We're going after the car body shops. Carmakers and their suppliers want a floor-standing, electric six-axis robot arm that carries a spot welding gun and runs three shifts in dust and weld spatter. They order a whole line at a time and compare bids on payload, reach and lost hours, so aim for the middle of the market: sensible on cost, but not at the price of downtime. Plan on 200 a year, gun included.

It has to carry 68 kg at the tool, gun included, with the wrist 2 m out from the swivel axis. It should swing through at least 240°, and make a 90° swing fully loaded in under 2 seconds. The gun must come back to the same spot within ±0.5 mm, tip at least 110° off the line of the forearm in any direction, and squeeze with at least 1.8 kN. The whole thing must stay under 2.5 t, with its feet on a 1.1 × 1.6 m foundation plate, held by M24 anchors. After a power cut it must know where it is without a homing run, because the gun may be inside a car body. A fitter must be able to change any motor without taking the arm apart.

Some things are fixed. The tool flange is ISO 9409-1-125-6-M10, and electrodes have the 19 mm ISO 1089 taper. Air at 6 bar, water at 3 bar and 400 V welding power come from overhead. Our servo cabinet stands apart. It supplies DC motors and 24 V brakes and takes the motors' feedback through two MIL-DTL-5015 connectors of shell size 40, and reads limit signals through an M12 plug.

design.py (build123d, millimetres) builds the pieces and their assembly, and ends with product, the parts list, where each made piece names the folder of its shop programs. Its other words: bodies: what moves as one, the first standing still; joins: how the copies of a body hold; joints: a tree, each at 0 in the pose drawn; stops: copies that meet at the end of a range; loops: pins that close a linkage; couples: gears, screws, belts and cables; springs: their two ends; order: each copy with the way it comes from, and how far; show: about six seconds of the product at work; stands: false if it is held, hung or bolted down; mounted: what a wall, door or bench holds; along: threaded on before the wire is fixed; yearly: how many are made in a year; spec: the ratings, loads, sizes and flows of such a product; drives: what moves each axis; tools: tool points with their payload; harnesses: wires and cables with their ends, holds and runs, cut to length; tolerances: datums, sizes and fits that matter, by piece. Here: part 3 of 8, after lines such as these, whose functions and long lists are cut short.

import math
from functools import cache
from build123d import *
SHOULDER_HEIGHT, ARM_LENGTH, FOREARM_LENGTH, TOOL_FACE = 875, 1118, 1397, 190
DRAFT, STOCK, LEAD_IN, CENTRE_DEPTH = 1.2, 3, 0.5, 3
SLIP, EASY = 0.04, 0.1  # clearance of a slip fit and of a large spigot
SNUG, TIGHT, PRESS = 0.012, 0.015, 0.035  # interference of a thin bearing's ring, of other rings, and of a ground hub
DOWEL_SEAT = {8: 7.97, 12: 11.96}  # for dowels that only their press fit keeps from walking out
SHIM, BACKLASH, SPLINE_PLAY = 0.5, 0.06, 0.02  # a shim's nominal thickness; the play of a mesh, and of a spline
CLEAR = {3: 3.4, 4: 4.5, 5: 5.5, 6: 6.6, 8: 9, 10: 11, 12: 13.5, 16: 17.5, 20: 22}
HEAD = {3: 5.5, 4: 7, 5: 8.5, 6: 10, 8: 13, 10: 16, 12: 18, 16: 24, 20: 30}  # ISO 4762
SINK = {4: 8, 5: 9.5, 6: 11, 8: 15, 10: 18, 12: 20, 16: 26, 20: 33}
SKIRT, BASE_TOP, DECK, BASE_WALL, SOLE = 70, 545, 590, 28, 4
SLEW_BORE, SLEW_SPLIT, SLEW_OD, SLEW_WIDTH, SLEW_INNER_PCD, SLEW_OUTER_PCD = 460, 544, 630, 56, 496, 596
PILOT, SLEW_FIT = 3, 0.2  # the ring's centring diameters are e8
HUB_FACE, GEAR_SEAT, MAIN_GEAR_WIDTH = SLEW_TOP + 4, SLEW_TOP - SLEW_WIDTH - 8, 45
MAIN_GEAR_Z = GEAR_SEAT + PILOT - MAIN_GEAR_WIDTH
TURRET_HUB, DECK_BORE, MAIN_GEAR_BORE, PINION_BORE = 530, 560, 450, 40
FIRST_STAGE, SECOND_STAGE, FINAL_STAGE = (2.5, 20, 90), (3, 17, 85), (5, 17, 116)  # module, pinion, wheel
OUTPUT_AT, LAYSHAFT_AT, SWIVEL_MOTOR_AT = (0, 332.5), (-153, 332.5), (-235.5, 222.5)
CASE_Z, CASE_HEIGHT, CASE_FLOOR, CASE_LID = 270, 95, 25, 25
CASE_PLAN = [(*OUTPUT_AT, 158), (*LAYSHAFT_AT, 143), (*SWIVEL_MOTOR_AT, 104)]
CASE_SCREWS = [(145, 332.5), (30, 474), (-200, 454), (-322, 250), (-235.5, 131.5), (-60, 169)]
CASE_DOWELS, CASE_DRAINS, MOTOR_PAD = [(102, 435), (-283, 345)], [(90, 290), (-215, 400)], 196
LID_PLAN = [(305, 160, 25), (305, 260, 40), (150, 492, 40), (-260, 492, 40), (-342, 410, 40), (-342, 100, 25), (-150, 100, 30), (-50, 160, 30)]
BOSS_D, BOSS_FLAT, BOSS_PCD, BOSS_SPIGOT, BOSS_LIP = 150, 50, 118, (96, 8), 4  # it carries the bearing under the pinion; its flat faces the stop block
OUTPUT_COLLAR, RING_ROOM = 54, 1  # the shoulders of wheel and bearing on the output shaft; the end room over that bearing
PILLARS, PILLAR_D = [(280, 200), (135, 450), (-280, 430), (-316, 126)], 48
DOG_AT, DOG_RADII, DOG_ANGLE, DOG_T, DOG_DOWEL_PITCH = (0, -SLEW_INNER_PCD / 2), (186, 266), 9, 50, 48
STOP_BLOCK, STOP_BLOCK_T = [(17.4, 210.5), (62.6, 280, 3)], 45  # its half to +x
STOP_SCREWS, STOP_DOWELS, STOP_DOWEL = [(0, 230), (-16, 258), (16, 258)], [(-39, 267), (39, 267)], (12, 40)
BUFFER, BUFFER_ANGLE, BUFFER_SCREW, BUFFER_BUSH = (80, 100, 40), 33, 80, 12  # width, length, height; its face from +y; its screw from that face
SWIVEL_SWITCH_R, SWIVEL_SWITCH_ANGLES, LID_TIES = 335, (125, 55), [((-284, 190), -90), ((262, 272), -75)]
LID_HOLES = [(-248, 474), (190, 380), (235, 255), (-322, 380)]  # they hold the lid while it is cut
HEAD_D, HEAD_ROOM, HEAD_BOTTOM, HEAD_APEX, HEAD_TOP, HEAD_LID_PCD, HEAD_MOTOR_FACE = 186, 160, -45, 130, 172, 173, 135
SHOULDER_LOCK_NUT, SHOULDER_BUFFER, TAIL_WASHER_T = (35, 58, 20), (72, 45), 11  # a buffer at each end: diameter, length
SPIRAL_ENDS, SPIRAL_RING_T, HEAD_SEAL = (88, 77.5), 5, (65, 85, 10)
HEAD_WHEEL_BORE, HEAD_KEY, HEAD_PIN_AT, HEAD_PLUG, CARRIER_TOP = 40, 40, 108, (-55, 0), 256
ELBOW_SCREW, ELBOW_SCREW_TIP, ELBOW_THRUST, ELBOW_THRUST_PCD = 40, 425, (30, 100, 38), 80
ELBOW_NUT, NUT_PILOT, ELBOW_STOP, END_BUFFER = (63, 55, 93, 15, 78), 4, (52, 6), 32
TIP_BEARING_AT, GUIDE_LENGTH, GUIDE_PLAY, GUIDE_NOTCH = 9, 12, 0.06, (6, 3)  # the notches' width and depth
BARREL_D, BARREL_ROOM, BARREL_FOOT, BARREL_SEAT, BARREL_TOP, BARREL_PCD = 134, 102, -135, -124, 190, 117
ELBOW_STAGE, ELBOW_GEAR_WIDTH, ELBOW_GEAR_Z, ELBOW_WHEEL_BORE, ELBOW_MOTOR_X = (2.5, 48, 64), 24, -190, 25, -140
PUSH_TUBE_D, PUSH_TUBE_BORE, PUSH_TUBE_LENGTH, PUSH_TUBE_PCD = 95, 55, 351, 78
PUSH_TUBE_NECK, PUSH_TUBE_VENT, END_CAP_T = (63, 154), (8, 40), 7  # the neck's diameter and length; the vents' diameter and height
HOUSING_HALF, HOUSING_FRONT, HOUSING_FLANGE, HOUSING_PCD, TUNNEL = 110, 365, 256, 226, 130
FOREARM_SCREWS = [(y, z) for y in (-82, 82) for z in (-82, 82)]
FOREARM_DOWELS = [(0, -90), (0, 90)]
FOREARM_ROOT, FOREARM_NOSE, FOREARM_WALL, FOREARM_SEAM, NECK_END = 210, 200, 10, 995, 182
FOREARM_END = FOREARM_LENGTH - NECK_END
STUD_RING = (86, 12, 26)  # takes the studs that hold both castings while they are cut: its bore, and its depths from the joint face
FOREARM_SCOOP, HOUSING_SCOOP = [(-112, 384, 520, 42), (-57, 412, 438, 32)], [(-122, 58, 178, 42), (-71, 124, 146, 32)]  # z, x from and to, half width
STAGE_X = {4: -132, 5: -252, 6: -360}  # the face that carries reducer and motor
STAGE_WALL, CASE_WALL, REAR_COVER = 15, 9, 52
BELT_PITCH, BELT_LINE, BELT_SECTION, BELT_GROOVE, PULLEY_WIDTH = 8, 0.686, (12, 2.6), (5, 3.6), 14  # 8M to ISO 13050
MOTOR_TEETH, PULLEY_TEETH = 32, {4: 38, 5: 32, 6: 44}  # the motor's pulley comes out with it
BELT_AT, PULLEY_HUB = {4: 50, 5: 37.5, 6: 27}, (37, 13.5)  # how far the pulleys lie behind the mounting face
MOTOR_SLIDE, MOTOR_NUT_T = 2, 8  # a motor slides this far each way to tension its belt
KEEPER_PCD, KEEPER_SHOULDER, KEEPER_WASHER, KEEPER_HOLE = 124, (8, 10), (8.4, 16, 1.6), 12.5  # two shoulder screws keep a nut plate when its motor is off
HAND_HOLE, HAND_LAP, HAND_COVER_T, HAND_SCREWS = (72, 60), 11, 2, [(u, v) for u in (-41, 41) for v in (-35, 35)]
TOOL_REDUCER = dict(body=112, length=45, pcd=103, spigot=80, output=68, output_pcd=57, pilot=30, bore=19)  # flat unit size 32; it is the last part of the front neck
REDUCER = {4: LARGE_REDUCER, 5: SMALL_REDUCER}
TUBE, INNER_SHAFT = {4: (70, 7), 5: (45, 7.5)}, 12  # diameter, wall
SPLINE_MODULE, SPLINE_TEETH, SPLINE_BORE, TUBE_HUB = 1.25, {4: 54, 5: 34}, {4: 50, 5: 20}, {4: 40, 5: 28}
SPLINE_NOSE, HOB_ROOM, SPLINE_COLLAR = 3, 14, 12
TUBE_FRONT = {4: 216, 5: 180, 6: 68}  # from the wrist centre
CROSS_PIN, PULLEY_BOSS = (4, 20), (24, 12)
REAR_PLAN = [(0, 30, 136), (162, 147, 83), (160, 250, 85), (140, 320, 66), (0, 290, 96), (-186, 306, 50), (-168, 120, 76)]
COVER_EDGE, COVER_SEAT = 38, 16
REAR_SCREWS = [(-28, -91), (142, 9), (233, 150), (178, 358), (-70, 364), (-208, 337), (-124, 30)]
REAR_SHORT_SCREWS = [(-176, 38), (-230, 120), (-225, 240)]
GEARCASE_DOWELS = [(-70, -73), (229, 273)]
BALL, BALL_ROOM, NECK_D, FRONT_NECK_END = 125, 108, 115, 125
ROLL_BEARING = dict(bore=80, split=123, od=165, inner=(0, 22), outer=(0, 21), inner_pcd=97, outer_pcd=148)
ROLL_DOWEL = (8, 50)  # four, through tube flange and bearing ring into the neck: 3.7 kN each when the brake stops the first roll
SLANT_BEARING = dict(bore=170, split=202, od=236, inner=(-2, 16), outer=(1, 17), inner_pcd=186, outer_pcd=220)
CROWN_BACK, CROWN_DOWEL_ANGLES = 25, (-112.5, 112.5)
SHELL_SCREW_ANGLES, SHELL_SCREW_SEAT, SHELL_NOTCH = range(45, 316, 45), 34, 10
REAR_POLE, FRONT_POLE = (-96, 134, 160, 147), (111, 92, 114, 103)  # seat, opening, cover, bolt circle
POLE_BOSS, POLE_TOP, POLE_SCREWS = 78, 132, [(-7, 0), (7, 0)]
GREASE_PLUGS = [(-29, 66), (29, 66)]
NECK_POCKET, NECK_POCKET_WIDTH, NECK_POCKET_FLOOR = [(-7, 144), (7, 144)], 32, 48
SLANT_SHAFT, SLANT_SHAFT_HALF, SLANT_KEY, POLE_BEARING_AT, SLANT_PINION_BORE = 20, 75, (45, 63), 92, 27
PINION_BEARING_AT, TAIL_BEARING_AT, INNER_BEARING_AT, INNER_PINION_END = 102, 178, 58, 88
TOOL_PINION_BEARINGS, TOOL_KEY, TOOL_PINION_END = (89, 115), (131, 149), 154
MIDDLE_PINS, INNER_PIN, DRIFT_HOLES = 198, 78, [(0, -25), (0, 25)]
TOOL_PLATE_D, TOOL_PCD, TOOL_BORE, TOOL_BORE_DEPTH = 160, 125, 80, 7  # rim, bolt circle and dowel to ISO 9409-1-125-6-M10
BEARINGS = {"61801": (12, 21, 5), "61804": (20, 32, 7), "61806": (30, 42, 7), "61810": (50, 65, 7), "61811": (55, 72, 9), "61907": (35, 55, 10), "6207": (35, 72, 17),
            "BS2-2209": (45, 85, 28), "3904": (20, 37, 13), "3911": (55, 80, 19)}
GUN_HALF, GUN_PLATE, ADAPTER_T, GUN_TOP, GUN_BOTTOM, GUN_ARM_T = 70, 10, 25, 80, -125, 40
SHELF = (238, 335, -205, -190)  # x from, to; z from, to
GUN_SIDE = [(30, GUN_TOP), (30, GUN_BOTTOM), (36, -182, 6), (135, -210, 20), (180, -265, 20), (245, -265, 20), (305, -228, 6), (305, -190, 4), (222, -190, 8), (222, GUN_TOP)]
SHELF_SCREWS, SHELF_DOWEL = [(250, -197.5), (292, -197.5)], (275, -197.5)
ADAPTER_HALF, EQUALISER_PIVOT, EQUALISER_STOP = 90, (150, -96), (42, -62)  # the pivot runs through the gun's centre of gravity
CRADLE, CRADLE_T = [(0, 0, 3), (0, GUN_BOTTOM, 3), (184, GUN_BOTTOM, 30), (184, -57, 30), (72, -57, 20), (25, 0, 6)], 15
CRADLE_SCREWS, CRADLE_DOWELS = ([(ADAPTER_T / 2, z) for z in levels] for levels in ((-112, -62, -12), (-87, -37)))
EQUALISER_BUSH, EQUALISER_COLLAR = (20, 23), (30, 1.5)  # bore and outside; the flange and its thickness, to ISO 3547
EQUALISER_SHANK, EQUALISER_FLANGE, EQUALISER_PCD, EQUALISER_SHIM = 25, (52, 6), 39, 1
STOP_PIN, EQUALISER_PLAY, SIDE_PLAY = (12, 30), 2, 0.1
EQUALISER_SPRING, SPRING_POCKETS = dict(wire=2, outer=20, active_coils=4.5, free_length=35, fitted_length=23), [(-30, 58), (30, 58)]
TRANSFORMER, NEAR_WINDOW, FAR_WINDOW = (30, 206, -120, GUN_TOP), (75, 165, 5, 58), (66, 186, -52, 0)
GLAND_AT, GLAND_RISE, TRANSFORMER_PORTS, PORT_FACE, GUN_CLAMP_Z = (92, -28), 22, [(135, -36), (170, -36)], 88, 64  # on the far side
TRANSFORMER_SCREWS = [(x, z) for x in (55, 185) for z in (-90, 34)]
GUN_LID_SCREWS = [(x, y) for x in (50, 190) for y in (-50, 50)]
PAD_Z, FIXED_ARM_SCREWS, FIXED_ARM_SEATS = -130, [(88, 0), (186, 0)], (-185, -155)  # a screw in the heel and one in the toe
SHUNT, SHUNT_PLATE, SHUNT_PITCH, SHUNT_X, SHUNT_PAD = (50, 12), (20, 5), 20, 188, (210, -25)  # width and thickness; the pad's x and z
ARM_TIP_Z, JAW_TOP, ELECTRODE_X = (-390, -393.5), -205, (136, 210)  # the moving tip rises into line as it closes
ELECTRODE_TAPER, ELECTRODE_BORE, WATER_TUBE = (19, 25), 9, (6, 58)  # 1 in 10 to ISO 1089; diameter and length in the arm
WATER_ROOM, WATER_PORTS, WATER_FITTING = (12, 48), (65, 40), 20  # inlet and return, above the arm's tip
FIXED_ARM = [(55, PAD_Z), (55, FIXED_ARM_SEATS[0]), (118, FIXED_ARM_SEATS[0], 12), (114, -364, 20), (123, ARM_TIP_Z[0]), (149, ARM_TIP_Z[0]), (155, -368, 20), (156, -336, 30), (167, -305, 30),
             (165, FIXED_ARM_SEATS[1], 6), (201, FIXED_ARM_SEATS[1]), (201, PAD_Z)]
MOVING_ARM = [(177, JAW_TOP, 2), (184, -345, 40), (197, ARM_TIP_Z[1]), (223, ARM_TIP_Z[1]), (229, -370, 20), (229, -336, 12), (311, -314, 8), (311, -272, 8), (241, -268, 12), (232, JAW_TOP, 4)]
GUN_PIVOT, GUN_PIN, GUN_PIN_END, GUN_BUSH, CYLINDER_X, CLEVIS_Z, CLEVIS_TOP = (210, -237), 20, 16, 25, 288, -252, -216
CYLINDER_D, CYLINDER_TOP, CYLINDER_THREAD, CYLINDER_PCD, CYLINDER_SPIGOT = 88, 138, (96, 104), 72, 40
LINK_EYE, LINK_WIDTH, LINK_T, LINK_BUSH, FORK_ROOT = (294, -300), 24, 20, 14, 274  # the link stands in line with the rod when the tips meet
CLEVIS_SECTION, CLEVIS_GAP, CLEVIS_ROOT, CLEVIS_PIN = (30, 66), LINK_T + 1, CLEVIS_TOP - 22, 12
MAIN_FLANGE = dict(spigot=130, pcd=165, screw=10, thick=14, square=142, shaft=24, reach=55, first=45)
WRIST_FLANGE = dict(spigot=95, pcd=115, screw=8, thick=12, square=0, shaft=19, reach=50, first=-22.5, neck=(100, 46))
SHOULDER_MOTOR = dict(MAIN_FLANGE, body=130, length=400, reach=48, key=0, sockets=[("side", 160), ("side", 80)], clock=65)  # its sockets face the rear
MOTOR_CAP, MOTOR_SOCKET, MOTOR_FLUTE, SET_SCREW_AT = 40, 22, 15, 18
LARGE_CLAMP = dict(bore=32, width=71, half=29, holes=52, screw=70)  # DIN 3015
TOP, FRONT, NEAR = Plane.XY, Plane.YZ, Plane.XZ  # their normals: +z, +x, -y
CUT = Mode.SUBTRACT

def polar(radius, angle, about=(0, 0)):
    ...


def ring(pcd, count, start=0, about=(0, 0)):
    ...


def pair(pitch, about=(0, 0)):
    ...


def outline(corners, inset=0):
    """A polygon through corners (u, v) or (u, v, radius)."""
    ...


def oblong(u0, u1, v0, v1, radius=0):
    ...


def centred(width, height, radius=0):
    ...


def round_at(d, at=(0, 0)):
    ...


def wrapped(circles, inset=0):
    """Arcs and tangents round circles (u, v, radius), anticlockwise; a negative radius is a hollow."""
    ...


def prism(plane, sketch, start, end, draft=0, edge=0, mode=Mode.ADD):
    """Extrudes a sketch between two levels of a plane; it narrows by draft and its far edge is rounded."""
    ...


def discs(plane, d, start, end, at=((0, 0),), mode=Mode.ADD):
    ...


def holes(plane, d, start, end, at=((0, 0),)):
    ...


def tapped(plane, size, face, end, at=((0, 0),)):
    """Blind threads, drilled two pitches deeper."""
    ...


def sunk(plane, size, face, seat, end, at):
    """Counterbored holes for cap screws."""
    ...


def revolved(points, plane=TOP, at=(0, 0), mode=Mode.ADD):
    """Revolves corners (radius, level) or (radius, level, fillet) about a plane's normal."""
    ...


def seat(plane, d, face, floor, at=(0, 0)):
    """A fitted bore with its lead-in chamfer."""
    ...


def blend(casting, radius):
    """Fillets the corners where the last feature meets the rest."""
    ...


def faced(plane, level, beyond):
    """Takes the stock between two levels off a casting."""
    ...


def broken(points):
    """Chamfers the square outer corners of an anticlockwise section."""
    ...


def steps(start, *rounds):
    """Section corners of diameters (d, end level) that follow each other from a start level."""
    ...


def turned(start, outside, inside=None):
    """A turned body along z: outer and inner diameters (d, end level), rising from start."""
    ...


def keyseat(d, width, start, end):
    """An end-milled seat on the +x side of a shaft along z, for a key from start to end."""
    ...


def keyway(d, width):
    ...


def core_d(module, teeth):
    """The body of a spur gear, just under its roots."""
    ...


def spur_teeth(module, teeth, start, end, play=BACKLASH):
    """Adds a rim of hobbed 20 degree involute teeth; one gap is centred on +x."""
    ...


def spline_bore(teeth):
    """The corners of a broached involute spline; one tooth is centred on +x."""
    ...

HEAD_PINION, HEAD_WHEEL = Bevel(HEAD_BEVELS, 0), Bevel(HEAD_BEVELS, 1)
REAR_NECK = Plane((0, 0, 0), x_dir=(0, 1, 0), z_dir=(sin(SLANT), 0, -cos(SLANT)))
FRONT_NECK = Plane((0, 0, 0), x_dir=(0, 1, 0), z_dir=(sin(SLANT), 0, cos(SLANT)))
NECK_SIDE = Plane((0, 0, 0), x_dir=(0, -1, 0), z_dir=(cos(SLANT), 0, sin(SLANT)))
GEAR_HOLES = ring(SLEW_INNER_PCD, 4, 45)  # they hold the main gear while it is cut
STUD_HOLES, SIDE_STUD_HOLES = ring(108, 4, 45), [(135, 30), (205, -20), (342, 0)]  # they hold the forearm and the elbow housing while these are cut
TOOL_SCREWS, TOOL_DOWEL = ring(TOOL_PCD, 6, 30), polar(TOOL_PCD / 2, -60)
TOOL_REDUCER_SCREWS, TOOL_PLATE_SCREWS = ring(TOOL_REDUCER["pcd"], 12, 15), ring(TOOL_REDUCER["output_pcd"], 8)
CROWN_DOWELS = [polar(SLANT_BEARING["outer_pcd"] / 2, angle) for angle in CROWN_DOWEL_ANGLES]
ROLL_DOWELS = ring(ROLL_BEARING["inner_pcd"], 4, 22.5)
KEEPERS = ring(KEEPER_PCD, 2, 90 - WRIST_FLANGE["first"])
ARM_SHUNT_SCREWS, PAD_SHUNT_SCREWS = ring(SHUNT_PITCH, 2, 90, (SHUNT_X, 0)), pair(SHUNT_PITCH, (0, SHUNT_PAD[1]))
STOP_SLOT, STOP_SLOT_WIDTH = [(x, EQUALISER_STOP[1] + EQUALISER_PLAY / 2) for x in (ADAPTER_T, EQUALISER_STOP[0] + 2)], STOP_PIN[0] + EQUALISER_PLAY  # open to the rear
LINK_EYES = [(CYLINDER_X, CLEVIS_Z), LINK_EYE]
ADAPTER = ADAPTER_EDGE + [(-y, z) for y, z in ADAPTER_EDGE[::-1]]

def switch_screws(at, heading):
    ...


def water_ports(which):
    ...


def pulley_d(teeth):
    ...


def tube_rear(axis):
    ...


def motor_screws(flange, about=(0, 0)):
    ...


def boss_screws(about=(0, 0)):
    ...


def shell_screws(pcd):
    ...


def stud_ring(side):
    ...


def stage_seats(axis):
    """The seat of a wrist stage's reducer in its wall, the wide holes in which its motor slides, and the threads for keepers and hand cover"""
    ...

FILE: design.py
def make_hand_cover():
    """With it off and the motor unbolted, the slack belt is lifted over the pulley's flange"""
    with BuildPart() as cover:
        prism(TOP, centred(*(side + 2 * HAND_LAP for side in HAND_HOLE), 6), 0, HAND_COVER_T)
        holes(TOP, CLEAR[4], 0, HAND_COVER_T, HAND_SCREWS)
    return cover.part

def make_rear_plate():
    face, back = STAGE_X[6], STAGE_X[6] - STAGE_WALL
    with BuildPart() as plate:
        prism(FRONT, wrapped(REAR_PLAN), face, back)
        stage_seats(6)
        seat(FRONT, BEARINGS["3904"][1] - TIGHT, face, face - BEARINGS["3904"][2])
        holes(FRONT, BEARINGS["3904"][1] - 5, face, back)
        holes(FRONT, CLEAR[8], face, back, REAR_SCREWS)
        holes(FRONT, 8, face, back, REAR_SHORT_SCREWS + GEARCASE_DOWELS)
    return plate.part


@cache
def rear_cover_casting():
    with BuildPart() as room:
        prism(FRONT, wrapped(REAR_PLAN, 8), STOCK, 8 - REAR_COVER, DRAFT, COVER_EDGE - 4)
        holes(FRONT, 20, STOCK, -REAR_COVER, REAR_SCREWS + REAR_SHORT_SCREWS)
    with BuildPart() as cover:
        prism(FRONT, wrapped(REAR_PLAN), STOCK, -REAR_COVER, DRAFT, COVER_EDGE)
        add(room.part, mode=CUT)
    return cover.part


def make_rear_cover():
    with BuildPart() as cover:
        add(rear_cover_casting())
        faced(FRONT, 0, 10)
        sunk(FRONT, 8, -REAR_COVER, -COVER_SEAT, 0, REAR_SCREWS + REAR_SHORT_SCREWS)
    return cover.part


def forearm_loft(rows, mode=Mode.ADD):
    """A loft through rounded squares (x, side, corner radius)."""
    add(Solid.make_loft([centred(side, side, r).moved(FRONT.offset(x).location).face().outer_wire() for x, side, r in rows], ruled=True), mode=mode)


def scoop(rows, wall=0):
    """A hollow in the arm's underside that the push tube's neck enters at an end of the elbow's range, or the wall round it"""
    plans = [oblong(x0 - wall, x1 + wall, -half - wall, half + wall, 10 + wall).moved(Pos(0, 0, z + wall)) for z, x0, x1, half in rows]
    return Solid.make_loft([plan.face().outer_wire() for plan in plans], ruled=True)


@cache
def forearm_casting():
    root, nose, wall = HOUSING_FRONT - STOCK, FOREARM_END - 1 + STOCK, 2 * FOREARM_WALL
    with BuildPart() as forearm:
        forearm_loft([(root, FOREARM_ROOT, 16), (nose, FOREARM_NOSE, 16)])
        prism(NEAR, outline([(1010, -95), (1020, -118, 6), (1050, -118, 6), (1075, -95)]), -70, 70)  # rest pad for the transport prop
        blend(forearm, 4)
        forearm_loft([(FOREARM_SEAM + x, FOREARM_NOSE + rise, 16 + rise / 2) for x, rise in ((-6, 0), (0, 7), (6, 0))])  # seam round the nose
        forearm_loft([(root - 1, TUNNEL, 60), (root + 45, TUNNEL + 14, 60), (root + 110, FOREARM_ROOT - wall, 12), (nose - 110, FOREARM_NOSE - wall, 12), (nose - 48, 126, 60), (nose + 1, 126, 60)], CUT)
        stud_ring(1)
        add(scoop(FOREARM_SCOOP, FOREARM_WALL))
        add(scoop(FOREARM_SCOOP), mode=CUT)
    return forearm.part


def make_forearm():
    nose, floor = FOREARM_END - 1, FOREARM_END - ROLL_BEARING["inner"][1]
    with BuildPart() as forearm:
        add(forearm_casting())
        faced(FRONT, HOUSING_FRONT, HOUSING_FRONT - 10)
        faced(FRONT, nose, nose + 10)
        tapped(FRONT, 16, HOUSING_FRONT, HOUSING_FRONT + 34, FOREARM_SCREWS)
        holes(FRONT, 8, HOUSING_FRONT, HOUSING_FRONT + 14, FOREARM_DOWELS)
        holes(FRONT, CLEAR[8], HOUSING_FRONT, HOUSING_FRONT + STUD_RING[2], STUD_HOLES)
        seat(FRONT, ROLL_BEARING["od"], nose, floor)
        tapped(FRONT, 6, floor, floor - 14, ring(ROLL_BEARING["outer_pcd"], 8))
    return forearm.part


# ======== Wrist shells

@cache
def rear_shell_casting():
    pole, opening = REAR_POLE[:2]
    with BuildPart() as room:
        Sphere(BALL_ROOM, rotation=(0, 0, 180))
        faced(TOP, -20, BALL)
        faced(TOP, pole + 16, -BALL)
        faced(REAR_NECK, PINION_BEARING_AT - 4, BALL)
        discs(TOP, SLANT_BEARING["bore"], -21, 10)
        discs(TOP, opening - 6, pole + 17, -BALL)
        discs(REAR_NECK, 98, 30, PINION_BEARING_AT - 4)
        discs(REAR_NECK, 70, 30, NECK_END + 10)
    with BuildPart() as shell:
        Sphere(BALL, rotation=(0, 0, 180))
        discs(REAR_NECK, NECK_D, 60, NECK_END + STOCK)
        faced(TOP, STOCK, BALL)
        holes(TOP, REAR_POLE[2] - 4, pole - STOCK, -2 * BALL)
        add(room.part, mode=CUT)
    return shell.part


def make_rear_shell():
    pole, opening, cover, pcd = REAR_POLE
    floor = SLANT_BEARING["inner"][0]
    with BuildPart() as shell:
        add(rear_shell_casting())
        faced(TOP, 0, 10)
        seat(TOP, SLANT_BEARING["split"], 0, floor)
        tapped(TOP, 5, floor, floor - 12, shell_screws(SLANT_BEARING["inner_pcd"]))
        holes(TOP, cover + 2, pole, -2 * BALL)
        seat(TOP, opening, pole, pole + 17)
        tapped(TOP, 5, pole, pole + 11, ring(pcd, 6, 30))
        faced(REAR_NECK, NECK_END, NECK_END + 10)
        seat(REAR_NECK, ROLL_BEARING["bore"], NECK_END, PINION_BEARING_AT)
        prism(NECK_SIDE, wrapped([(*end, NECK_POCKET_WIDTH / 2) for end in NECK_POCKET]), NECK_POCKET_FLOOR, NECK_D, mode=CUT)
        tapped(REAR_NECK, 6, NECK_END, NECK_END - 18, ring(ROLL_BEARING["inner_pcd"], 8))
        holes(REAR_NECK, DOWEL_SEAT[ROLL_DOWEL[0]], NECK_END, NECK_END - 17, ROLL_DOWELS)
    return shell.part


@cache
def front_shell_casting():
    pole, opening = FRONT_POLE[:2]
    with BuildPart() as room:
        Sphere(BALL_ROOM - 2, rotation=(0, 0, 180))
        discs(TOP, opening - 6, 0, BALL)
        holes(FRONT_NECK, 48, TOOL_PINION_BEARINGS[0] - 5, BALL)
        discs(TOP, SLANT_BEARING["od"] - 6, -10, CROWN_BACK - STOCK)
    with BuildPart() as shell:
        Sphere(BALL, rotation=(0, 0, 180))
        discs(FRONT_NECK, NECK_D, 60, FRONT_NECK_END + STOCK)
        faced(TOP, 1 - STOCK, -BALL)
        holes(TOP, FRONT_POLE[2], pole + STOCK, BALL + 1)
        add(room.part, mode=CUT)
    return shell.part


def make_front_shell():
    pole, opening, cover, pcd = FRONT_POLE
    skirt, roof, floor = SLANT_BEARING["outer"][0], CROWN_BACK, FRONT_NECK_END - PILOT
    with BuildPart() as shell:
        add(front_shell_casting())
        faced(TOP, skirt, -10)
        seat(TOP, SLANT_BEARING["od"], skirt, roof)
        with BuildSketch(TOP.offset(SHELL_SCREW_SEAT)):  # notches for the screw heads
            with Locations(*(Rot(0, 0, angle) * Pos(SLANT_BEARING["outer_pcd"] / 2 + 10, 0) for angle in SHELL_SCREW_ANGLES)):
                SlotCenterToCenter(20, SHELL_NOTCH)
        extrude(amount=BALL, mode=CUT)
        holes(TOP, CLEAR[5], SHELL_SCREW_SEAT, roof, shell_screws(SLANT_BEARING["outer_pcd"]))
        holes(TOP, cover + 4, pole, BALL)
        seat(TOP, opening, pole, pole - 20)
        tapped(TOP, 5, pole, pole - 11, ring(pcd, 6, 30))
        holes(TOP, 5, roof, roof + 9, CROWN_DOWELS)
        holes(TOP, SINK[8], BALL, 88, GREASE_PLUGS)
        holes(TOP, 10, 88, 65, GREASE_PLUGS)
        faced(FRONT_NECK, FRONT_NECK_END, FRONT_NECK_END + 10)
        seat(FRONT_NECK, TOOL_REDUCER["spigot"], FRONT_NECK_END, floor - LEAD_IN)
        seat(FRONT_NECK, BEARINGS["61804"][1] - TIGHT, floor - LEAD_IN, TOOL_PINION_BEARINGS[0])
        holes(FRONT_NECK, BEARINGS["61804"][1] - 4, floor, 70)
        tapped(FRONT_NECK, 4, FRONT_NECK_END, FRONT_NECK_END - 13, TOOL_REDUCER_SCREWS)
    return shell.part


def make_rear_pole_cover():
    pole, opening, cover, pcd = REAR_POLE
    _, outer, width = BEARINGS["61907"]
    with BuildPart() as lid:
        revolved(broken([(0, -118), (38, -118), (66, pole - 8), (cover / 2, pole - 8), (cover / 2, pole), ((opening - EASY) / 2, pole), ((opening - EASY) / 2, -POLE_BEARING_AT),
                         ((outer - TIGHT) / 2, -POLE_BEARING_AT), ((outer - TIGHT) / 2, -POLE_BEARING_AT - width), (24, -POLE_BEARING_AT - width), (24, -106), (0, -106)]))
        sunk(TOP, 5, pole - 9, pole - 3, pole, ring(pcd, 6, 30))
    return lid.part


def make_front_pole_cover():
    """It carries the upper idler's bearing; the pole cap closes the two holes through which that is driven out."""
    pole, opening, cover, pcd = FRONT_POLE
    _, outer, width = BEARINGS["61907"]
    with BuildPart() as lid:
        turned(POLE_BEARING_AT, [(70, pole - 6), (opening - EASY, pole), (cover, pole + 7), (POLE_BOSS, POLE_TOP)], [(outer - TIGHT, POLE_BEARING_AT + width), (48, 106), (0, POLE_TOP)])
        holes(TOP, CLEAR[5], pole, pole + 7, ring(pcd, 6, 30))
        holes(TOP, 3, POLE_TOP, POLE_BEARING_AT, [p[::-1] for p in DRIFT_HOLES])
        tapped(TOP, 5, POLE_TOP, POLE_TOP - 10, [p[::-1] for p in POLE_SCREWS])
    return lid.part


def make_pole_cap():
    with BuildPart() as cap:
        discs(TOP, 56, 0, 4)
        holes(TOP, CLEAR[5], 0, 4, POLE_SCREWS)
    return cap.part


def make_tool_plate():
    """Its face and its dowel hole are the datum on which the three rolls are zeroed."""
    back, floor = FRONT_NECK_END + TOOL_REDUCER["length"], TOOL_FACE - TOOL_BORE_DEPTH
    with BuildPart() as plate:
        turned(back - PILOT, [(TOOL_REDUCER["pilot"] - SLIP, back), (TOOL_PLATE_D, TOOL_FACE)], [(0, floor), (TOOL_BORE, TOOL_FACE)])
        sunk(TOP, 8, floor, floor - 8, back, TOOL_PLATE_SCREWS)
        holes(TOP, 10, back, TOOL_FACE, TOOL_SCREWS)
        holes(TOP, 10, TOOL_FACE, TOOL_FACE - 11, [TOOL_DOWEL])
    return plate.part


# ======== Spot welding gun

def make_gun_adapter():
    """The back of the cradle, which stays on the tool plate. The springs' pockets widen toward the gun, so that they can lean."""
    floor = TRANSFORMER[0] - EQUALISER_SPRING["fitted_length"]
    with BuildPart() as plate:
        prism(FRONT, outline(ADAPTER), 0, ADAPTER_T)
        seat(FRONT, TOOL_BORE, 0, 5)
        sunk(FRONT, 10, ADAPTER_T, 9, 0, TOOL_SCREWS)
        holes(FRONT, 10, 0, 11, [TOOL_DOWEL])
        holes(FRONT, EQUALISER_SPRING["outer"] + 5, ADAPTER_T, floor + 4, SPRING_POCKETS)
        holes(FRONT, EQUALISER_SPRING["outer"] + 1, ADAPTER_T, floor, SPRING_POCKETS)
        for s in (-1, 1):
            tapped(NEAR, 8, s * ADAPTER_HALF, s * (ADAPTER_HALF - 22), CRADLE_SCREWS)
            holes(NEAR, 8, s * ADAPTER_HALF, s * (ADAPTER_HALF - 14), CRADLE_DOWELS)
    return plate.part


def make_cradle_cheek():
    """The gun hangs in balance between two cheeks and rocks by a degree, so that its tips centre on the sheet.
    In every pose the springs hold it on its stop with 23 N m, and 65 to 80 N at the tips float it."""
    with BuildPart() as cheek:
        prism(TOP, outline(CRADLE), 0, CRADLE_T)
        holes(TOP, CLEAR[8], 0, CRADLE_T, CRADLE_SCREWS)
        holes(TOP, 8, 0, CRADLE_T, CRADLE_DOWELS)
        holes(TOP, DOWEL_SEAT[STOP_PIN[0]], 0, CRADLE_T, [EQUALISER_STOP])
        holes(TOP, EQUALISER_SHANK, 0, CRADLE_T, [EQUALISER_PIVOT])
        holes(TOP, 5, 0, CRADLE_T, ring(EQUALISER_PCD, 4, 45, EQUALISER_PIVOT))
    return cheek.part


def make_equaliser_pin():
    """With these two pins drawn, the whole gun slides forward out of its cradle."""
    reach = ADAPTER_HALF + CRADLE_T + EQUALISER_SHIM - GUN_HALF - GUN_PLATE - EQUALISER_COLLAR[1] - SIDE_PLAY
    with BuildPart() as pin:
        turned(-reach - GUN_PLATE, [(EQUALISER_BUSH[0] - SLIP, -reach), (EQUALISER_SHANK - SLIP, 0), EQUALISER_FLANGE])
        holes(TOP, CLEAR[5], 0, EQUALISER_FLANGE[1], ring(EQUALISER_PCD, 4, 45))
    return pin.part


def make_equaliser_shim():
    """It lies under the pin's flange, and is picked to suit the gun's measured width, for 0.1 of play a side"""
    with BuildPart() as shim:
        discs(TOP, EQUALISER_FLANGE[0], 0, EQUALISER_SHIM)
        holes(TOP, EQUALISER_SHANK + 1, 0, EQUALISER_SHIM)
        holes(TOP, CLEAR[5], 0, EQUALISER_SHIM, ring(EQUALISER_PCD, 4, 45))
    return shim.part


def make_equaliser_spring():
    with BuildPart() as spring:
        discs(TOP, EQUALISER_SPRING["outer"], 0, EQUALISER_SPRING["fitted_length"])
        holes(TOP, EQUALISER_SPRING["outer"] - 2 * EQUALISER_SPRING["wire"], 0, EQUALISER_SPRING["fitted_length"])
    return spring.part


def make_centring_ring():
    with BuildPart() as spigot:
        turned(0, [(TOOL_BORE - SLIP, TOOL_BORE_DEPTH + 4.8)], [(70, TOOL_BORE_DEPTH + 4.8)])
    return spigot.part


def gun_side(window):
    prism(TOP, outline(GUN_SIDE), 0, GUN_PLATE)
    prism(TOP, oblong(*window, 10), 0, GUN_PLATE, mode=CUT)
    holes(TOP, CLEAR[8], 0, GUN_PLATE, SHELF_SCREWS + TRANSFORMER_SCREWS)
    holes(TOP, 8, 0, GUN_PLATE, [SHELF_DOWEL])
    holes(TOP, GUN_PIN_END, 0, GUN_PLATE, [GUN_PIVOT])
    holes(TOP, EQUALISER_BUSH[1], 0, GUN_PLATE, [EQUALISER_PIVOT])
    prism(TOP, wrapped([(*end, STOP_SLOT_WIDTH / 2) for end in STOP_SLOT]), 0, GUN_PLATE, mode=CUT)


def make_gun_side():
    with BuildPart() as side:
        gun_side(NEAR_WINDOW)
    return side.part


def make_far_gun_side():
    with BuildPart() as side:
        gun_side(FAR_WINDOW)
        holes(TOP, 6, 0, GUN_PLATE, pair(LARGE_CLAMP["holes"], (GLAND_AT[0], GUN_CLAMP_Z)))
    return side.part


def make_gun_lid():
    with BuildPart() as lid:
        prism(TOP, oblong(8, 228, -GUN_HALF - GUN_PLATE - 3, GUN_HALF + GUN_PLATE + 3, 6), 0, GUN_PLATE)  # clear of the tool plate's rim as the gun rocks
        holes(TOP, CLEAR[8], 0, GUN_PLATE, GUN_LID_SCREWS)
    return lid.part


def make_cylinder_shelf():
    x0, x1, z0, z1 = SHELF
    with BuildPart() as shelf:
        half = [(x0, GUN_HALF), (x1 - 30, GUN_HALF), (x1, 35)]
        prism(TOP, outline(half + [(x, -y) for x, y in half[::-1]]), z0, z1)
        seat(TOP, CYLINDER_SPIGOT, z1, z0, (CYLINDER_X, 0))
        holes(TOP, CLEAR[8], z0, z1, ring(CYLINDER_PCD, 4, 45, (CYLINDER_X, 0)))
        for s in (-1, 1):
            tapped(NEAR, 8, s * GUN_HALF, s * (GUN_HALF - 18), SHELF_SCREWS)
            holes(NEAR, 8, s * GUN_HALF, s * (GUN_HALF - 12), [SHELF_DOWEL])
    return shelf.part


def gun_arm(corners, which):
    """A copper arm with the taper socket of its electrode: water goes down the electrode's tube, and comes back round it."""
    at, tip, (d, length) = (ELECTRODE_X[which], 0), ARM_TIP_Z[which], ELECTRODE_TAPER
    prism(NEAR, outline(corners), -GUN_ARM_T / 2, GUN_ARM_T / 2)
    revolved([(0, tip), (d / 2, tip), ((d - (length + 2) / 10) / 2, tip + length + 2), (0, tip + length + 2)], TOP, at, CUT)
    holes(TOP, WATER_ROOM[0], tip, tip + WATER_ROOM[1], [at])
    holes(TOP, WATER_TUBE[0], tip, tip + WATER_PORTS[0], [at])
    holes(NEAR, 10, -GUN_ARM_T / 2, 9 - GUN_ARM_T / 2, water_ports(which))  # M10 x 1
    for port, floor in zip(water_ports(which), (WATER_TUBE[0] + 1, 0)):
        holes(NEAR, 9, -GUN_ARM_T / 2, floor, [port])


def make_fixed_arm():
    """Its leg stands between its two screws. At 30 kN each they keep 6 MPa or more on all of the contact face, with or without the weld force."""
    with BuildPart() as arm:
        gun_arm(FIXED_ARM, 0)
        for at, level in zip(FIXED_ARM_SCREWS, FIXED_ARM_SEATS):
            holes(TOP, CLEAR[12], PAD_Z, level, [at])
    return arm.part


def make_moving_arm():
    """The link's pin is pressed through the fork in its lever, so nothing turns or slides on copper."""
    with BuildPart() as arm:
        gun_arm(MOVING_ARM, 1)
        holes(NEAR, GUN_BUSH, -GUN_ARM_T, GUN_ARM_T, [GUN_PIVOT])
        prism(TOP, oblong(FORK_ROOT, SHELF[1], -CLEVIS_GAP / 2, CLEVIS_GAP / 2), JAW_TOP, ARM_TIP_Z[1], mode=CUT)
        holes(NEAR, DOWEL_SEAT[CLEVIS_PIN], -GUN_ARM_T, GUN_ARM_T, [LINK_EYE])
        tapped(TOP, 8, JAW_TOP, JAW_TOP - 21, ARM_SHUNT_SCREWS)
    return arm.part


def make_gun_link():
    """Its two bushes are the wear parts; the cylinder's 5.4 kN press them with 23 MPa"""
    with BuildPart() as link:
        prism(NEAR, wrapped([(*eye, LINK_WIDTH / 2) for eye in LINK_EYES]), -LINK_T / 2, LINK_T / 2)
        holes(NEAR, LINK_BUSH, -LINK_T, LINK_T, LINK_EYES)
    return link.part


def make_shunt_plate():
    with BuildPart() as plate:
        prism(TOP, centred(SHUNT[0], SHUNT_PLATE[0], 2), 0, SHUNT_PLATE[1])
        holes(TOP, CLEAR[8], 0, SHUNT_PLATE[1], pair(SHUNT_PITCH))
    return plate.part


def make_gun_pin():
    end = GUN_HALF + GUN_PLATE - 0.5
    with BuildPart() as pin:
        turned(-end, [(GUN_PIN_END - SLIP, -GUN_HALF), (GUN_PIN - EASY, GUN_HALF), (GUN_PIN_END - SLIP, end)])
        for s in (-1, 1):
            tapped(TOP, 8, s * end, s * (end - 18))
    return pin.part


def make_gun_bush():
    """It insulates the moving arm from its pin and keeps it between the side plates"""
    with BuildPart() as bush:
        turned(1, [(GUN_BUSH + 0.04, GUN_ARM_T / 2), (32, GUN_HALF - 0.2)], [(GUN_PIN, GUN_HALF - 0.2)])
    return bush.part


def make_clevis():
    with BuildPart() as clevis:
        prism(TOP, centred(*CLEVIS_SECTION), CLEVIS_Z - 14, CLEVIS_TOP)
        prism(TOP, centred(40, CLEVIS_GAP), CLEVIS_Z - 20, CLEVIS_ROOT, mode=CUT)
        holes(TOP, 12, CLEVIS_TOP, CLEVIS_ROOT)
        holes(NEAR, CLEVIS_PIN, -40, 40, [(0, CLEVIS_Z)])
    return clevis.part


# ======== Swivel gearbox

CASE_INSIDE, CASE_RIM = CASE_Z + CASE_FLOOR, CASE_Z + CASE_HEIGHT
LID_TOP = CASE_RIM + CASE_LID
FIRST_WHEEL_Z, SECOND_WHEEL_Z = (CASE_INSIDE + 4, CASE_INSIDE + 28), (CASE_RIM - 36, CASE_RIM - 4)
PINION_Z = (MAIN_GEAR_Z - 4, MAIN_GEAR_Z + MAIN_GEAR_WIDTH + 1)
PINION_HUB = PINION_Z[0] - 10
OUTPUT_BEARING_Z, BOSS_TOP = PINION_HUB - RING_ROOM - BEARINGS["BS2-2209"][2], PINION_HUB + BOSS_LIP
BOSS_SCREW_SEAT = BOSS_TOP - 11
LAYSHAFT_KEY, WHEEL_KEY, PINION_KEY = ((z, z + length) for z, length in ((CASE_INSIDE + 1, 22), (SECOND_WHEEL_Z[0] + 7, 28), (PINION_HUB + 8, 45)))
PINION_KEYSEAT = (PINION_KEY[0], PINION_Z[1])  # it runs out at the shaft's end, where the washer closes it
SWIVEL_SWITCHES = [(polar(SWIVEL_SWITCH_R, angle), angle - 180) for angle in SWIVEL_SWITCH_ANGLES]  # they look at the dog's rim
BUFFERS = [Pos(*polar(sum(DOG_RADII) / 2, 90 + s * BUFFER_ANGLE), LID_TOP) * Rot(0, 0, s * (BUFFER_ANGLE - 90)) for s in (-1, 1)]  # y runs from the face to the stop block


def make_main_gear():
    module, _, teeth = FINAL_STAGE
    with BuildPart() as gear:
        discs(TOP, core_d(module, teeth), 0, MAIN_GEAR_WIDTH)
        holes(TOP, MAIN_GEAR_BORE, 0, MAIN_GEAR_WIDTH)
        seat(TOP, SLEW_SPLIT, MAIN_GEAR_WIDTH, MAIN_GEAR_WIDTH - PILOT)
        sunk(TOP, 16, 0, 17, MAIN_GEAR_WIDTH, ring(SLEW_INNER_PCD, 12))
        holes(TOP, CLEAR[8], 0, MAIN_GEAR_WIDTH, GEAR_HOLES)
        holes(TOP, DOWEL_SEAT[STOP_DOWEL[0]], 0, STOP_DOWEL[1] / 2 + 2, pair(DOG_DOWEL_PITCH, DOG_AT))
        holes(TOP, SINK[8], MAIN_GEAR_WIDTH, MAIN_GEAR_WIDTH - 10, GEAR_HOLES[::2])
        spur_teeth(module, teeth, 0, MAIN_GEAR_WIDTH)
    return gear.part


@cache
def swivel_case_casting():
    with BuildPart() as case:
        prism(TOP, wrapped(CASE_PLAN), CASE_RIM + STOCK, CASE_Z, DRAFT)
        prism(TOP, round_at(MOTOR_PAD, SWIVEL_MOTOR_AT), CASE_Z, CASE_Z - STOCK, 10)
        prism(TOP, wrapped(CASE_PLAN, 24), CASE_RIM + STOCK, CASE_INSIDE, DRAFT, 4, CUT)
        prism(TOP, round_at(62, SWIVEL_MOTOR_AT), CASE_Z - STOCK, CASE_INSIDE, 3, mode=CUT)
    return case.part


def make_swivel_case():
    with BuildPart() as case:
        add(swivel_case_casting())
        faced(TOP, CASE_RIM, CASE_RIM + 10)
        faced(TOP, CASE_Z, CASE_Z - 10)
        for at in (OUTPUT_AT, LAYSHAFT_AT):
            floor = CASE_INSIDE - BEARINGS["6207"][2]
            seat(TOP, BEARINGS["6207"][1] + SLIP / 2, CASE_INSIDE, floor, at)  # H7: the standing ring slides in on retaining compound
            holes(TOP, BEARINGS["6207"][1] - 12, floor, floor - 1, [at])
        seat(TOP, MAIN_FLANGE["spigot"], CASE_Z, CASE_Z + 4, SWIVEL_MOTOR_AT)
        tapped(TOP, 10, CASE_Z, CASE_Z + 18, motor_screws(MAIN_FLANGE, SWIVEL_MOTOR_AT))
        tapped(TOP, 10, CASE_RIM, CASE_RIM - 24, CASE_SCREWS)
        holes(TOP, 8, CASE_RIM, CASE_RIM - 14, CASE_DOWELS)
        holes(TOP, 10, CASE_Z, CASE_INSIDE, CASE_DRAINS)
    return case.part

def make_swivel_lid():
    with BuildPart() as lid:
        prism(TOP, outline(LID_PLAN), CASE_RIM, LID_TOP)
        _, outer, width = BEARINGS["6207"]
        seat(TOP, outer + SLIP / 2, CASE_RIM, CASE_RIM + width, LAYSHAFT_AT)
        holes(TOP, outer - 12, CASE_RIM, CASE_RIM + width + 1, [LAYSHAFT_AT])
        seat(TOP, BOSS_SPIGOT[0], CASE_RIM, LID_TOP, OUTPUT_AT)  # H7, with a lead-in at each end
        seat(TOP, BOSS_SPIGOT[0], LID_TOP, CASE_RIM, OUTPUT_AT)
        holes(TOP, 10, CASE_RIM, LID_TOP, boss_screws(OUTPUT_AT))
        sunk(TOP, 10, LID_TOP, LID_TOP - 10, CASE_RIM, CASE_SCREWS)
        holes(TOP, 8, CASE_RIM, LID_TOP, CASE_DOWELS)
        holes(TOP, CLEAR[20], CASE_RIM, LID_TOP, PILLARS)
        holes(TOP, 16, CASE_RIM, LID_TOP, STOP_SCREWS)
        holes(TOP, DOWEL_SEAT[STOP_DOWEL[0]], LID_TOP, LID_TOP - STOP_DOWEL[1] / 2, STOP_DOWELS)
        holes(TOP, 10, CASE_RIM, LID_TOP, [tuple((place * Pos(0, BUFFER_SCREW)).position)[:2] for place in BUFFERS])
        holes(TOP, CLEAR[8], CASE_RIM, LID_TOP, LID_HOLES)
        tapped(TOP, 5, LID_TOP, LID_TOP - 13, [hole for place in SWIVEL_SWITCHES for hole in switch_screws(*place)])
        tapped(TOP, 4, LID_TOP, LID_TOP - 10, [at for at, _ in LID_TIES])
    return lid.part


def make_bearing_boss():
    """It stands on the lid, and holds the output shaft's roller bearing right under the pinion."""
    (spigot, depth), outer = BOSS_SPIGOT, BEARINGS["BS2-2209"][1]
    with BuildPart() as boss:
        turned(LID_TOP - depth, [(spigot - EASY, LID_TOP), (BOSS_D, BOSS_TOP)], [(outer + 3, OUTPUT_BEARING_Z - 1), (outer + SLIP / 2, PINION_HUB), (outer - 12, BOSS_TOP)])
        faced(NEAR, BOSS_FLAT, BOSS_D)
        sunk(TOP, 10, BOSS_TOP, BOSS_SCREW_SEAT, LID_TOP, boss_screws())
    return boss.part


def make_output_spacer():
    with BuildPart() as spacer:
        turned(CASE_RIM, [(OUTPUT_COLLAR, OUTPUT_BEARING_Z)], [(BEARINGS["BS2-2209"][0] + EASY, OUTPUT_BEARING_Z)])
    return spacer.part


def make_layshaft():
    module, teeth, _ = SECOND_STAGE
    journal, _, width = BEARINGS["6207"]
    with BuildPart() as shaft:
        turned(CASE_INSIDE - width, [(journal + TIGHT, CASE_INSIDE), (journal + PRESS, FIRST_WHEEL_Z[1]), (42, SECOND_WHEEL_Z[0] - 2), (core_d(module, teeth), SECOND_WHEEL_Z[1] + 2), (42, CASE_RIM), (journal + TIGHT, CASE_RIM + width)])
        keyseat(journal, 8, *LAYSHAFT_KEY)
        spur_teeth(module, teeth, SECOND_WHEEL_Z[0] - 2, SECOND_WHEEL_Z[1] + 2)
    return shaft.part


def make_output_shaft():
    journal, _, width = BEARINGS["6207"]
    with BuildPart() as shaft:
        turned(CASE_INSIDE - width, [(journal + TIGHT, CASE_INSIDE), (46, CASE_INSIDE + 4), (OUTPUT_COLLAR, SECOND_WHEEL_Z[0]), (BEARINGS["BS2-2209"][0] + PRESS, CASE_RIM), (BEARINGS["BS2-2209"][0] + TIGHT, PINION_HUB), (PINION_BORE + PRESS, PINION_Z[1] - 6.5)])
        keyseat(BEARINGS["BS2-2209"][0], 12, *WHEEL_KEY)
        keyseat(PINION_BORE, 12, *PINION_KEYSEAT)
        tapped(TOP, 12, PINION_Z[1] - 6.5, PINION_Z[1] - 31)
    return shaft.part


def keyed_gear(module, teeth, start, outside, bore, key, set_screw=False):
    """A spur gear with a keyway; None among the outer diameters stands for the teeth."""
    turned(start, [(d or core_d(module, teeth), z) for d, z in outside], [(bore, outside[-1][1])])
    keyway(bore, key)
    if set_screw:
        holes(NEAR, 6, 0, 25, [(0, SET_SCREW_AT)])
    levels, toothed = [start, *(z for _, z in outside)], [d for d, _ in outside].index(None)
    spur_teeth(module, teeth, *levels[toothed:toothed + 2])


def make_first_pinion():
    with BuildPart() as gear:
        keyed_gear(*FIRST_STAGE[:2], 8, [(42, 27), (None, MAIN_FLANGE["reach"])], MAIN_FLANGE["shaft"], 8, set_screw=True)
    return gear.part


def make_first_wheel():
    with BuildPart() as gear:
        keyed_gear(*FIRST_STAGE[::2], CASE_INSIDE, [(46, FIRST_WHEEL_Z[0]), (None, FIRST_WHEEL_Z[1])], BEARINGS["6207"][0], 8)
    return gear.part


def make_second_wheel():
    with BuildPart() as gear:
        keyed_gear(*SECOND_STAGE[::2], SECOND_WHEEL_Z[0], [(None, SECOND_WHEEL_Z[1]), (58, CASE_RIM)], BEARINGS["BS2-2209"][0], 12)
    return gear.part


def make_swivel_pinion():
    with BuildPart() as gear:
        keyed_gear(*FINAL_STAGE[:2], PINION_HUB, [(66, PINION_Z[0]), (None, PINION_Z[1] - 6)], PINION_BORE, 12)
    return gear.part


def make_pillar():
    with BuildPart() as pillar:
        turned(0, [(PILLAR_D, BASE_TOP - LID_TOP)], [(CLEAR[20], BASE_TOP - LID_TOP)])
    return pillar.part


def make_swivel_dog():
    """A sector under the main gear: its rim trips the sensors, and its flanks meet the buffers."""
    with BuildPart() as dog:
        discs(TOP, 2 * DOG_RADII[1], -DOG_T, 0)
        prism(TOP, outline([polar(r, s * DOG_ANGLE - 90) for s in (-1, 1) for r in (DOG_RADII[0], 2 * DOG_RADII[1])[::s]]), -DOG_T, 0, mode=Mode.INTERSECT)
        sunk(TOP, 16, -DOG_T, 19 - DOG_T, 0, [DOG_AT])
        holes(TOP, STOP_DOWEL[0], 0, -DOG_T, pair(DOG_DOWEL_PITCH, DOG_AT))
    return dog.part


def stop_block_plan(inset=0):
    return outline(STOP_BLOCK + [(-x, *rest) for x, *rest in STOP_BLOCK[::-1]], inset)


def make_stop_block():
    with BuildPart() as block:
        prism(TOP, stop_block_plan(), 0, STOP_BLOCK_T)
        sunk(TOP, 16, STOP_BLOCK_T, STOP_BLOCK_T - 18, 0, STOP_SCREWS)
        holes(TOP, STOP_DOWEL[0], 0, STOP_BLOCK_T, STOP_DOWELS)
    return block.part


# ======== Gears and tubes of the screw drives

def make_head_pinion():
    bottom, end = HEAD_MOTOR_FACE - SHOULDER_MOTOR["reach"] - 1, HEAD_MOTOR_FACE - 8
    with BuildPart() as gear:
        HEAD_PINION.build([(37, end)], [(0, bottom), (MAIN_FLANGE["shaft"], end)])
        holes(FRONT, 6, -30, 30, [(0, -HEAD_PIN_AT)])
    return gear.part


def make_head_wheel():
    with BuildPart() as gear:
        HEAD_WHEEL.build([(HEAD_SEAL[0], HEAD_APEX - SHIM)], [(HEAD_WHEEL_BORE, HEAD_APEX - SHIM)])
        keyway(HEAD_WHEEL_BORE, 12)
    return gear.part


def make_tail_washer():
    """It backs the shoulder screw's end buffer and carries the tail cap's bearing."""
    bore, _, width = BEARINGS["61810"]
    with BuildPart() as washer:
        turned(0, [(SHOULDER_BUFFER[0], TAIL_WASHER_T - 3), (bore + 4, TAIL_WASHER_T), (bore + TIGHT, TAIL_WASHER_T + width)], [(CLEAR[16], TAIL_WASHER_T + width)])
    return washer.part


def make_tail_cap():
    """It stands still with the tail's spiral cover while the screw turns in it."""
    _, outer, width = BEARINGS["61810"]
    with BuildPart() as cap:
        turned(-2, [(84, TAIL_WASHER_T + width)], [(SPIRAL_ENDS[1] + 0.5, TAIL_WASHER_T - 2), (outer - 4, TAIL_WASHER_T), (outer - TIGHT, TAIL_WASHER_T + width)])
    return cap.part


def make_elbow_pinion():
    with BuildPart() as gear:
        keyed_gear(*ELBOW_STAGE[:2], 8, [(42, MAIN_FLANGE["reach"] - ELBOW_GEAR_WIDTH), (None, MAIN_FLANGE["reach"])], MAIN_FLANGE["shaft"], 8, set_screw=True)
    return gear.part


def make_elbow_wheel():
    with BuildPart() as gear:
        keyed_gear(*ELBOW_STAGE[::2], ELBOW_GEAR_Z, [(None, ELBOW_GEAR_Z + ELBOW_GEAR_WIDTH), (46, BARREL_SEAT - ELBOW_THRUST[2])], ELBOW_WHEEL_BORE, 8)
    return gear.part


def make_push_tube():
    """Its honed bore guides the screw's tip, and runs on in a neck through the yoke, where a cap closes it. Its air passes into the bellows."""
    (body, _, _, _, pcd), top = ELBOW_NUT, PUSH_TUBE_LENGTH + PUSH_TUBE_NECK[1]
    with BuildPart() as tube:
        turned(0, [(PUSH_TUBE_D - SLIP, PUSH_TUBE_LENGTH), (PUSH_TUBE_NECK[0], top)], [(body, NUT_PILOT + 1), (PUSH_TUBE_BORE, top)])
        tapped(TOP, 8, 0, 18, ring(pcd, 6))
        tapped(TOP, 8, PUSH_TUBE_LENGTH, PUSH_TUBE_LENGTH - 20, ring(PUSH_TUBE_PCD, 6, 30))
        holes(NEAR, PUSH_TUBE_VENT[0], -PUSH_TUBE_D, PUSH_TUBE_D, [(0, PUSH_TUBE_VENT[1])])
    return tube.part


def make_tip_journal():
    """It backs the elbow screw's end buffer and carries the guide ring's bearing; its pilot sits in the screw's end."""
    bore, _, width = BEARINGS["61806"]
    top = TIP_BEARING_AT + width + 1
    with BuildPart() as journal:
        turned(-PILOT, [(bore - SLIP / 2, 0), ELBOW_STOP, (bore + 3, TIP_BEARING_AT), (bore + SNUG, top)], [(CLEAR[16], ELBOW_STOP[1]), (HEAD[16] + 1, top)])
    return journal.part


def make_guide_ring():
    """It slides in the push tube while the screw turns in it, and so keeps the strut straight. Air passes through its notches."""
    (_, outer, width), (wide, deep) = BEARINGS["61806"], GUIDE_NOTCH
    with BuildPart() as guide:
        turned(-1, [(PUSH_TUBE_BORE - GUIDE_PLAY, GUIDE_LENGTH - 1)], [(outer - TIGHT, width), (outer - 3, GUIDE_LENGTH - 1)])
        with BuildSketch(TOP.offset(-1)):
            with PolarLocations(PUSH_TUBE_BORE / 2 - deep + wide, 3):
                SlotCenterToCenter(wide, wide)
        extrude(amount=GUIDE_LENGTH, mode=CUT)
    return guide.part


# ======== Wrist drive and wrist gears

def belt_grooves(teeth, start):
    """Round-bottomed grooves without the radius at their mouths"""
    wide, deep = BELT_GROOVE
    with BuildSketch() as grooves:
        with PolarLocations(pulley_d(teeth) / 2 - deep + wide, teeth):
            SlotCenterToCenter(wide, wide)
    extrude(grooves.sketch.moved(Pos(0, 0, start)), PULLEY_WIDTH, mode=CUT)


def input_pulley(axis):
    reducer = REDUCER[axis]
    turned(0, [(pulley_d(PULLEY_TEETH[axis]), PULLEY_WIDTH)], [(reducer["hub"], 2), (reducer["bore"], 9), (reducer["hub"] + 2, PULLEY_WIDTH)])
    holes(TOP, CLEAR[4], 2, 9, ring(reducer["hub_pcd"], 6))
    belt_grooves(PULLEY_TEETH[axis], 0)


def make_large_input_pulley():
    with BuildPart() as pulley:
        input_pulley(4)
    return pulley.part


def make_small_input_pulley():
    with BuildPart() as pulley:
        input_pulley(5)
    return pulley.part


def make_shaft_pulley():
    """It runs in the rear plate; the inner shaft's cross pin floats in the slot of its boss."""
    (bore, _, width), (boss, high), back = BEARINGS["3904"], PULLEY_BOSS, BELT_AT[6] + PULLEY_WIDTH
    with BuildPart() as pulley:
        turned(-4, [(bore + SNUG, -1.3), (CLIP_GROOVE, 0), (bore + SNUG, width), (25, STAGE_WALL + 2), (40, BELT_AT[6]), (pulley_d(PULLEY_TEETH[6]), back), (boss, back + high)],
               [(INNER_SHAFT + EASY, back + high)])  # groove to DIN 471
        prism(TOP, centred(2 * boss, CROSS_PIN[0] + SLIP), back + 1, back + high, mode=CUT)
        belt_grooves(PULLEY_TEETH[6], BELT_AT[6])
    return pulley.part


def make_motor_nut_plate():
    """Behind a stage's wall it takes the motor's four screws, and slides with it."""
    with BuildPart() as plate:
        prism(TOP, outline([(*corner, 22) for corner in ring(156, 4, WRIST_FLANGE["first"])]), 0, MOTOR_NUT_T)
        prism(TOP, wrapped([(*at, 11) for at in KEEPERS]), 0, MOTOR_NUT_T)
        holes(TOP, KEEPER_HOLE, 0, MOTOR_NUT_T, KEEPERS)
        holes(TOP, WRIST_FLANGE["spigot"] - 5, 0, MOTOR_NUT_T)
        holes(TOP, WRIST_FLANGE["screw"], 0, MOTOR_NUT_T, motor_screws(WRIST_FLANGE))
    return plate.part


def tube_hub(axis):
    """The funnel at its mouth leads the spline in."""
    reducer, length, teeth = REDUCER[axis], TUBE_HUB[axis], SPLINE_TEETH[axis]
    minor, mouth = SPLINE_MODULE * (teeth - 1.6) / 2, SPLINE_MODULE * teeth / 2 + 3
    revolved(broken([*steps(0, (reducer["output"], length)), (mouth, length), (minor, length - 4), (minor, 2), (mouth, 2), (mouth, 0)]))
    prism(TOP, outline(spline_bore(teeth)), 0, length, mode=CUT)
    sunk(TOP, reducer["output_screw"], length, length - 10, 0, ring(reducer["output_pcd"], 8))


def make_outer_hub():
    with BuildPart() as hub:
        tube_hub(4)
    return hub.part


def make_middle_hub():
    with BuildPart() as hub:
        tube_hub(5)
    return hub.part


def spline_end(axis):
    """It is welded into a tube's rear end and floats in the hub; z runs forward from the reducer's output face."""
    (d, wall), length, teeth = TUBE[axis], TUBE_HUB[axis], SPLINE_TEETH[axis]
    collar = length + HOB_ROOM + SPLINE_COLLAR
    turned(SPLINE_NOSE, [(core_d(SPLINE_MODULE, teeth), length + HOB_ROOM), (d, collar), (d - 2 * wall - 0.3, collar + 15)], [(SPLINE_BORE[axis], collar + 15)])
    spur_teeth(SPLINE_MODULE, teeth, 2 * SPLINE_NOSE, length, SPLINE_PLAY)


def make_outer_spline():
    with BuildPart() as end:
        spline_end(4)
    return end.part


def make_middle_spline():
    with BuildPart() as end:
        spline_end(5)
    return end.part


def drive_tube(axis):
    """A drawn tube along z, measured from the wrist centre; nothing runs or slides on it."""
    d, wall = TUBE[axis]
    discs(TOP, d, TUBE_FRONT[axis], tube_rear(axis))
    holes(TOP, d - 2 * wall, TUBE_FRONT[axis], tube_rear(axis))


def make_outer_tube():
    with BuildPart() as tube:
        drive_tube(4)
    return tube.part


def make_middle_tube():
    with BuildPart() as tube:
        drive_tube(5)
        for plane in (FRONT, NEAR):
            holes(plane, 8, -30, 30, [(0, MIDDLE_PINS)])
    return tube.part
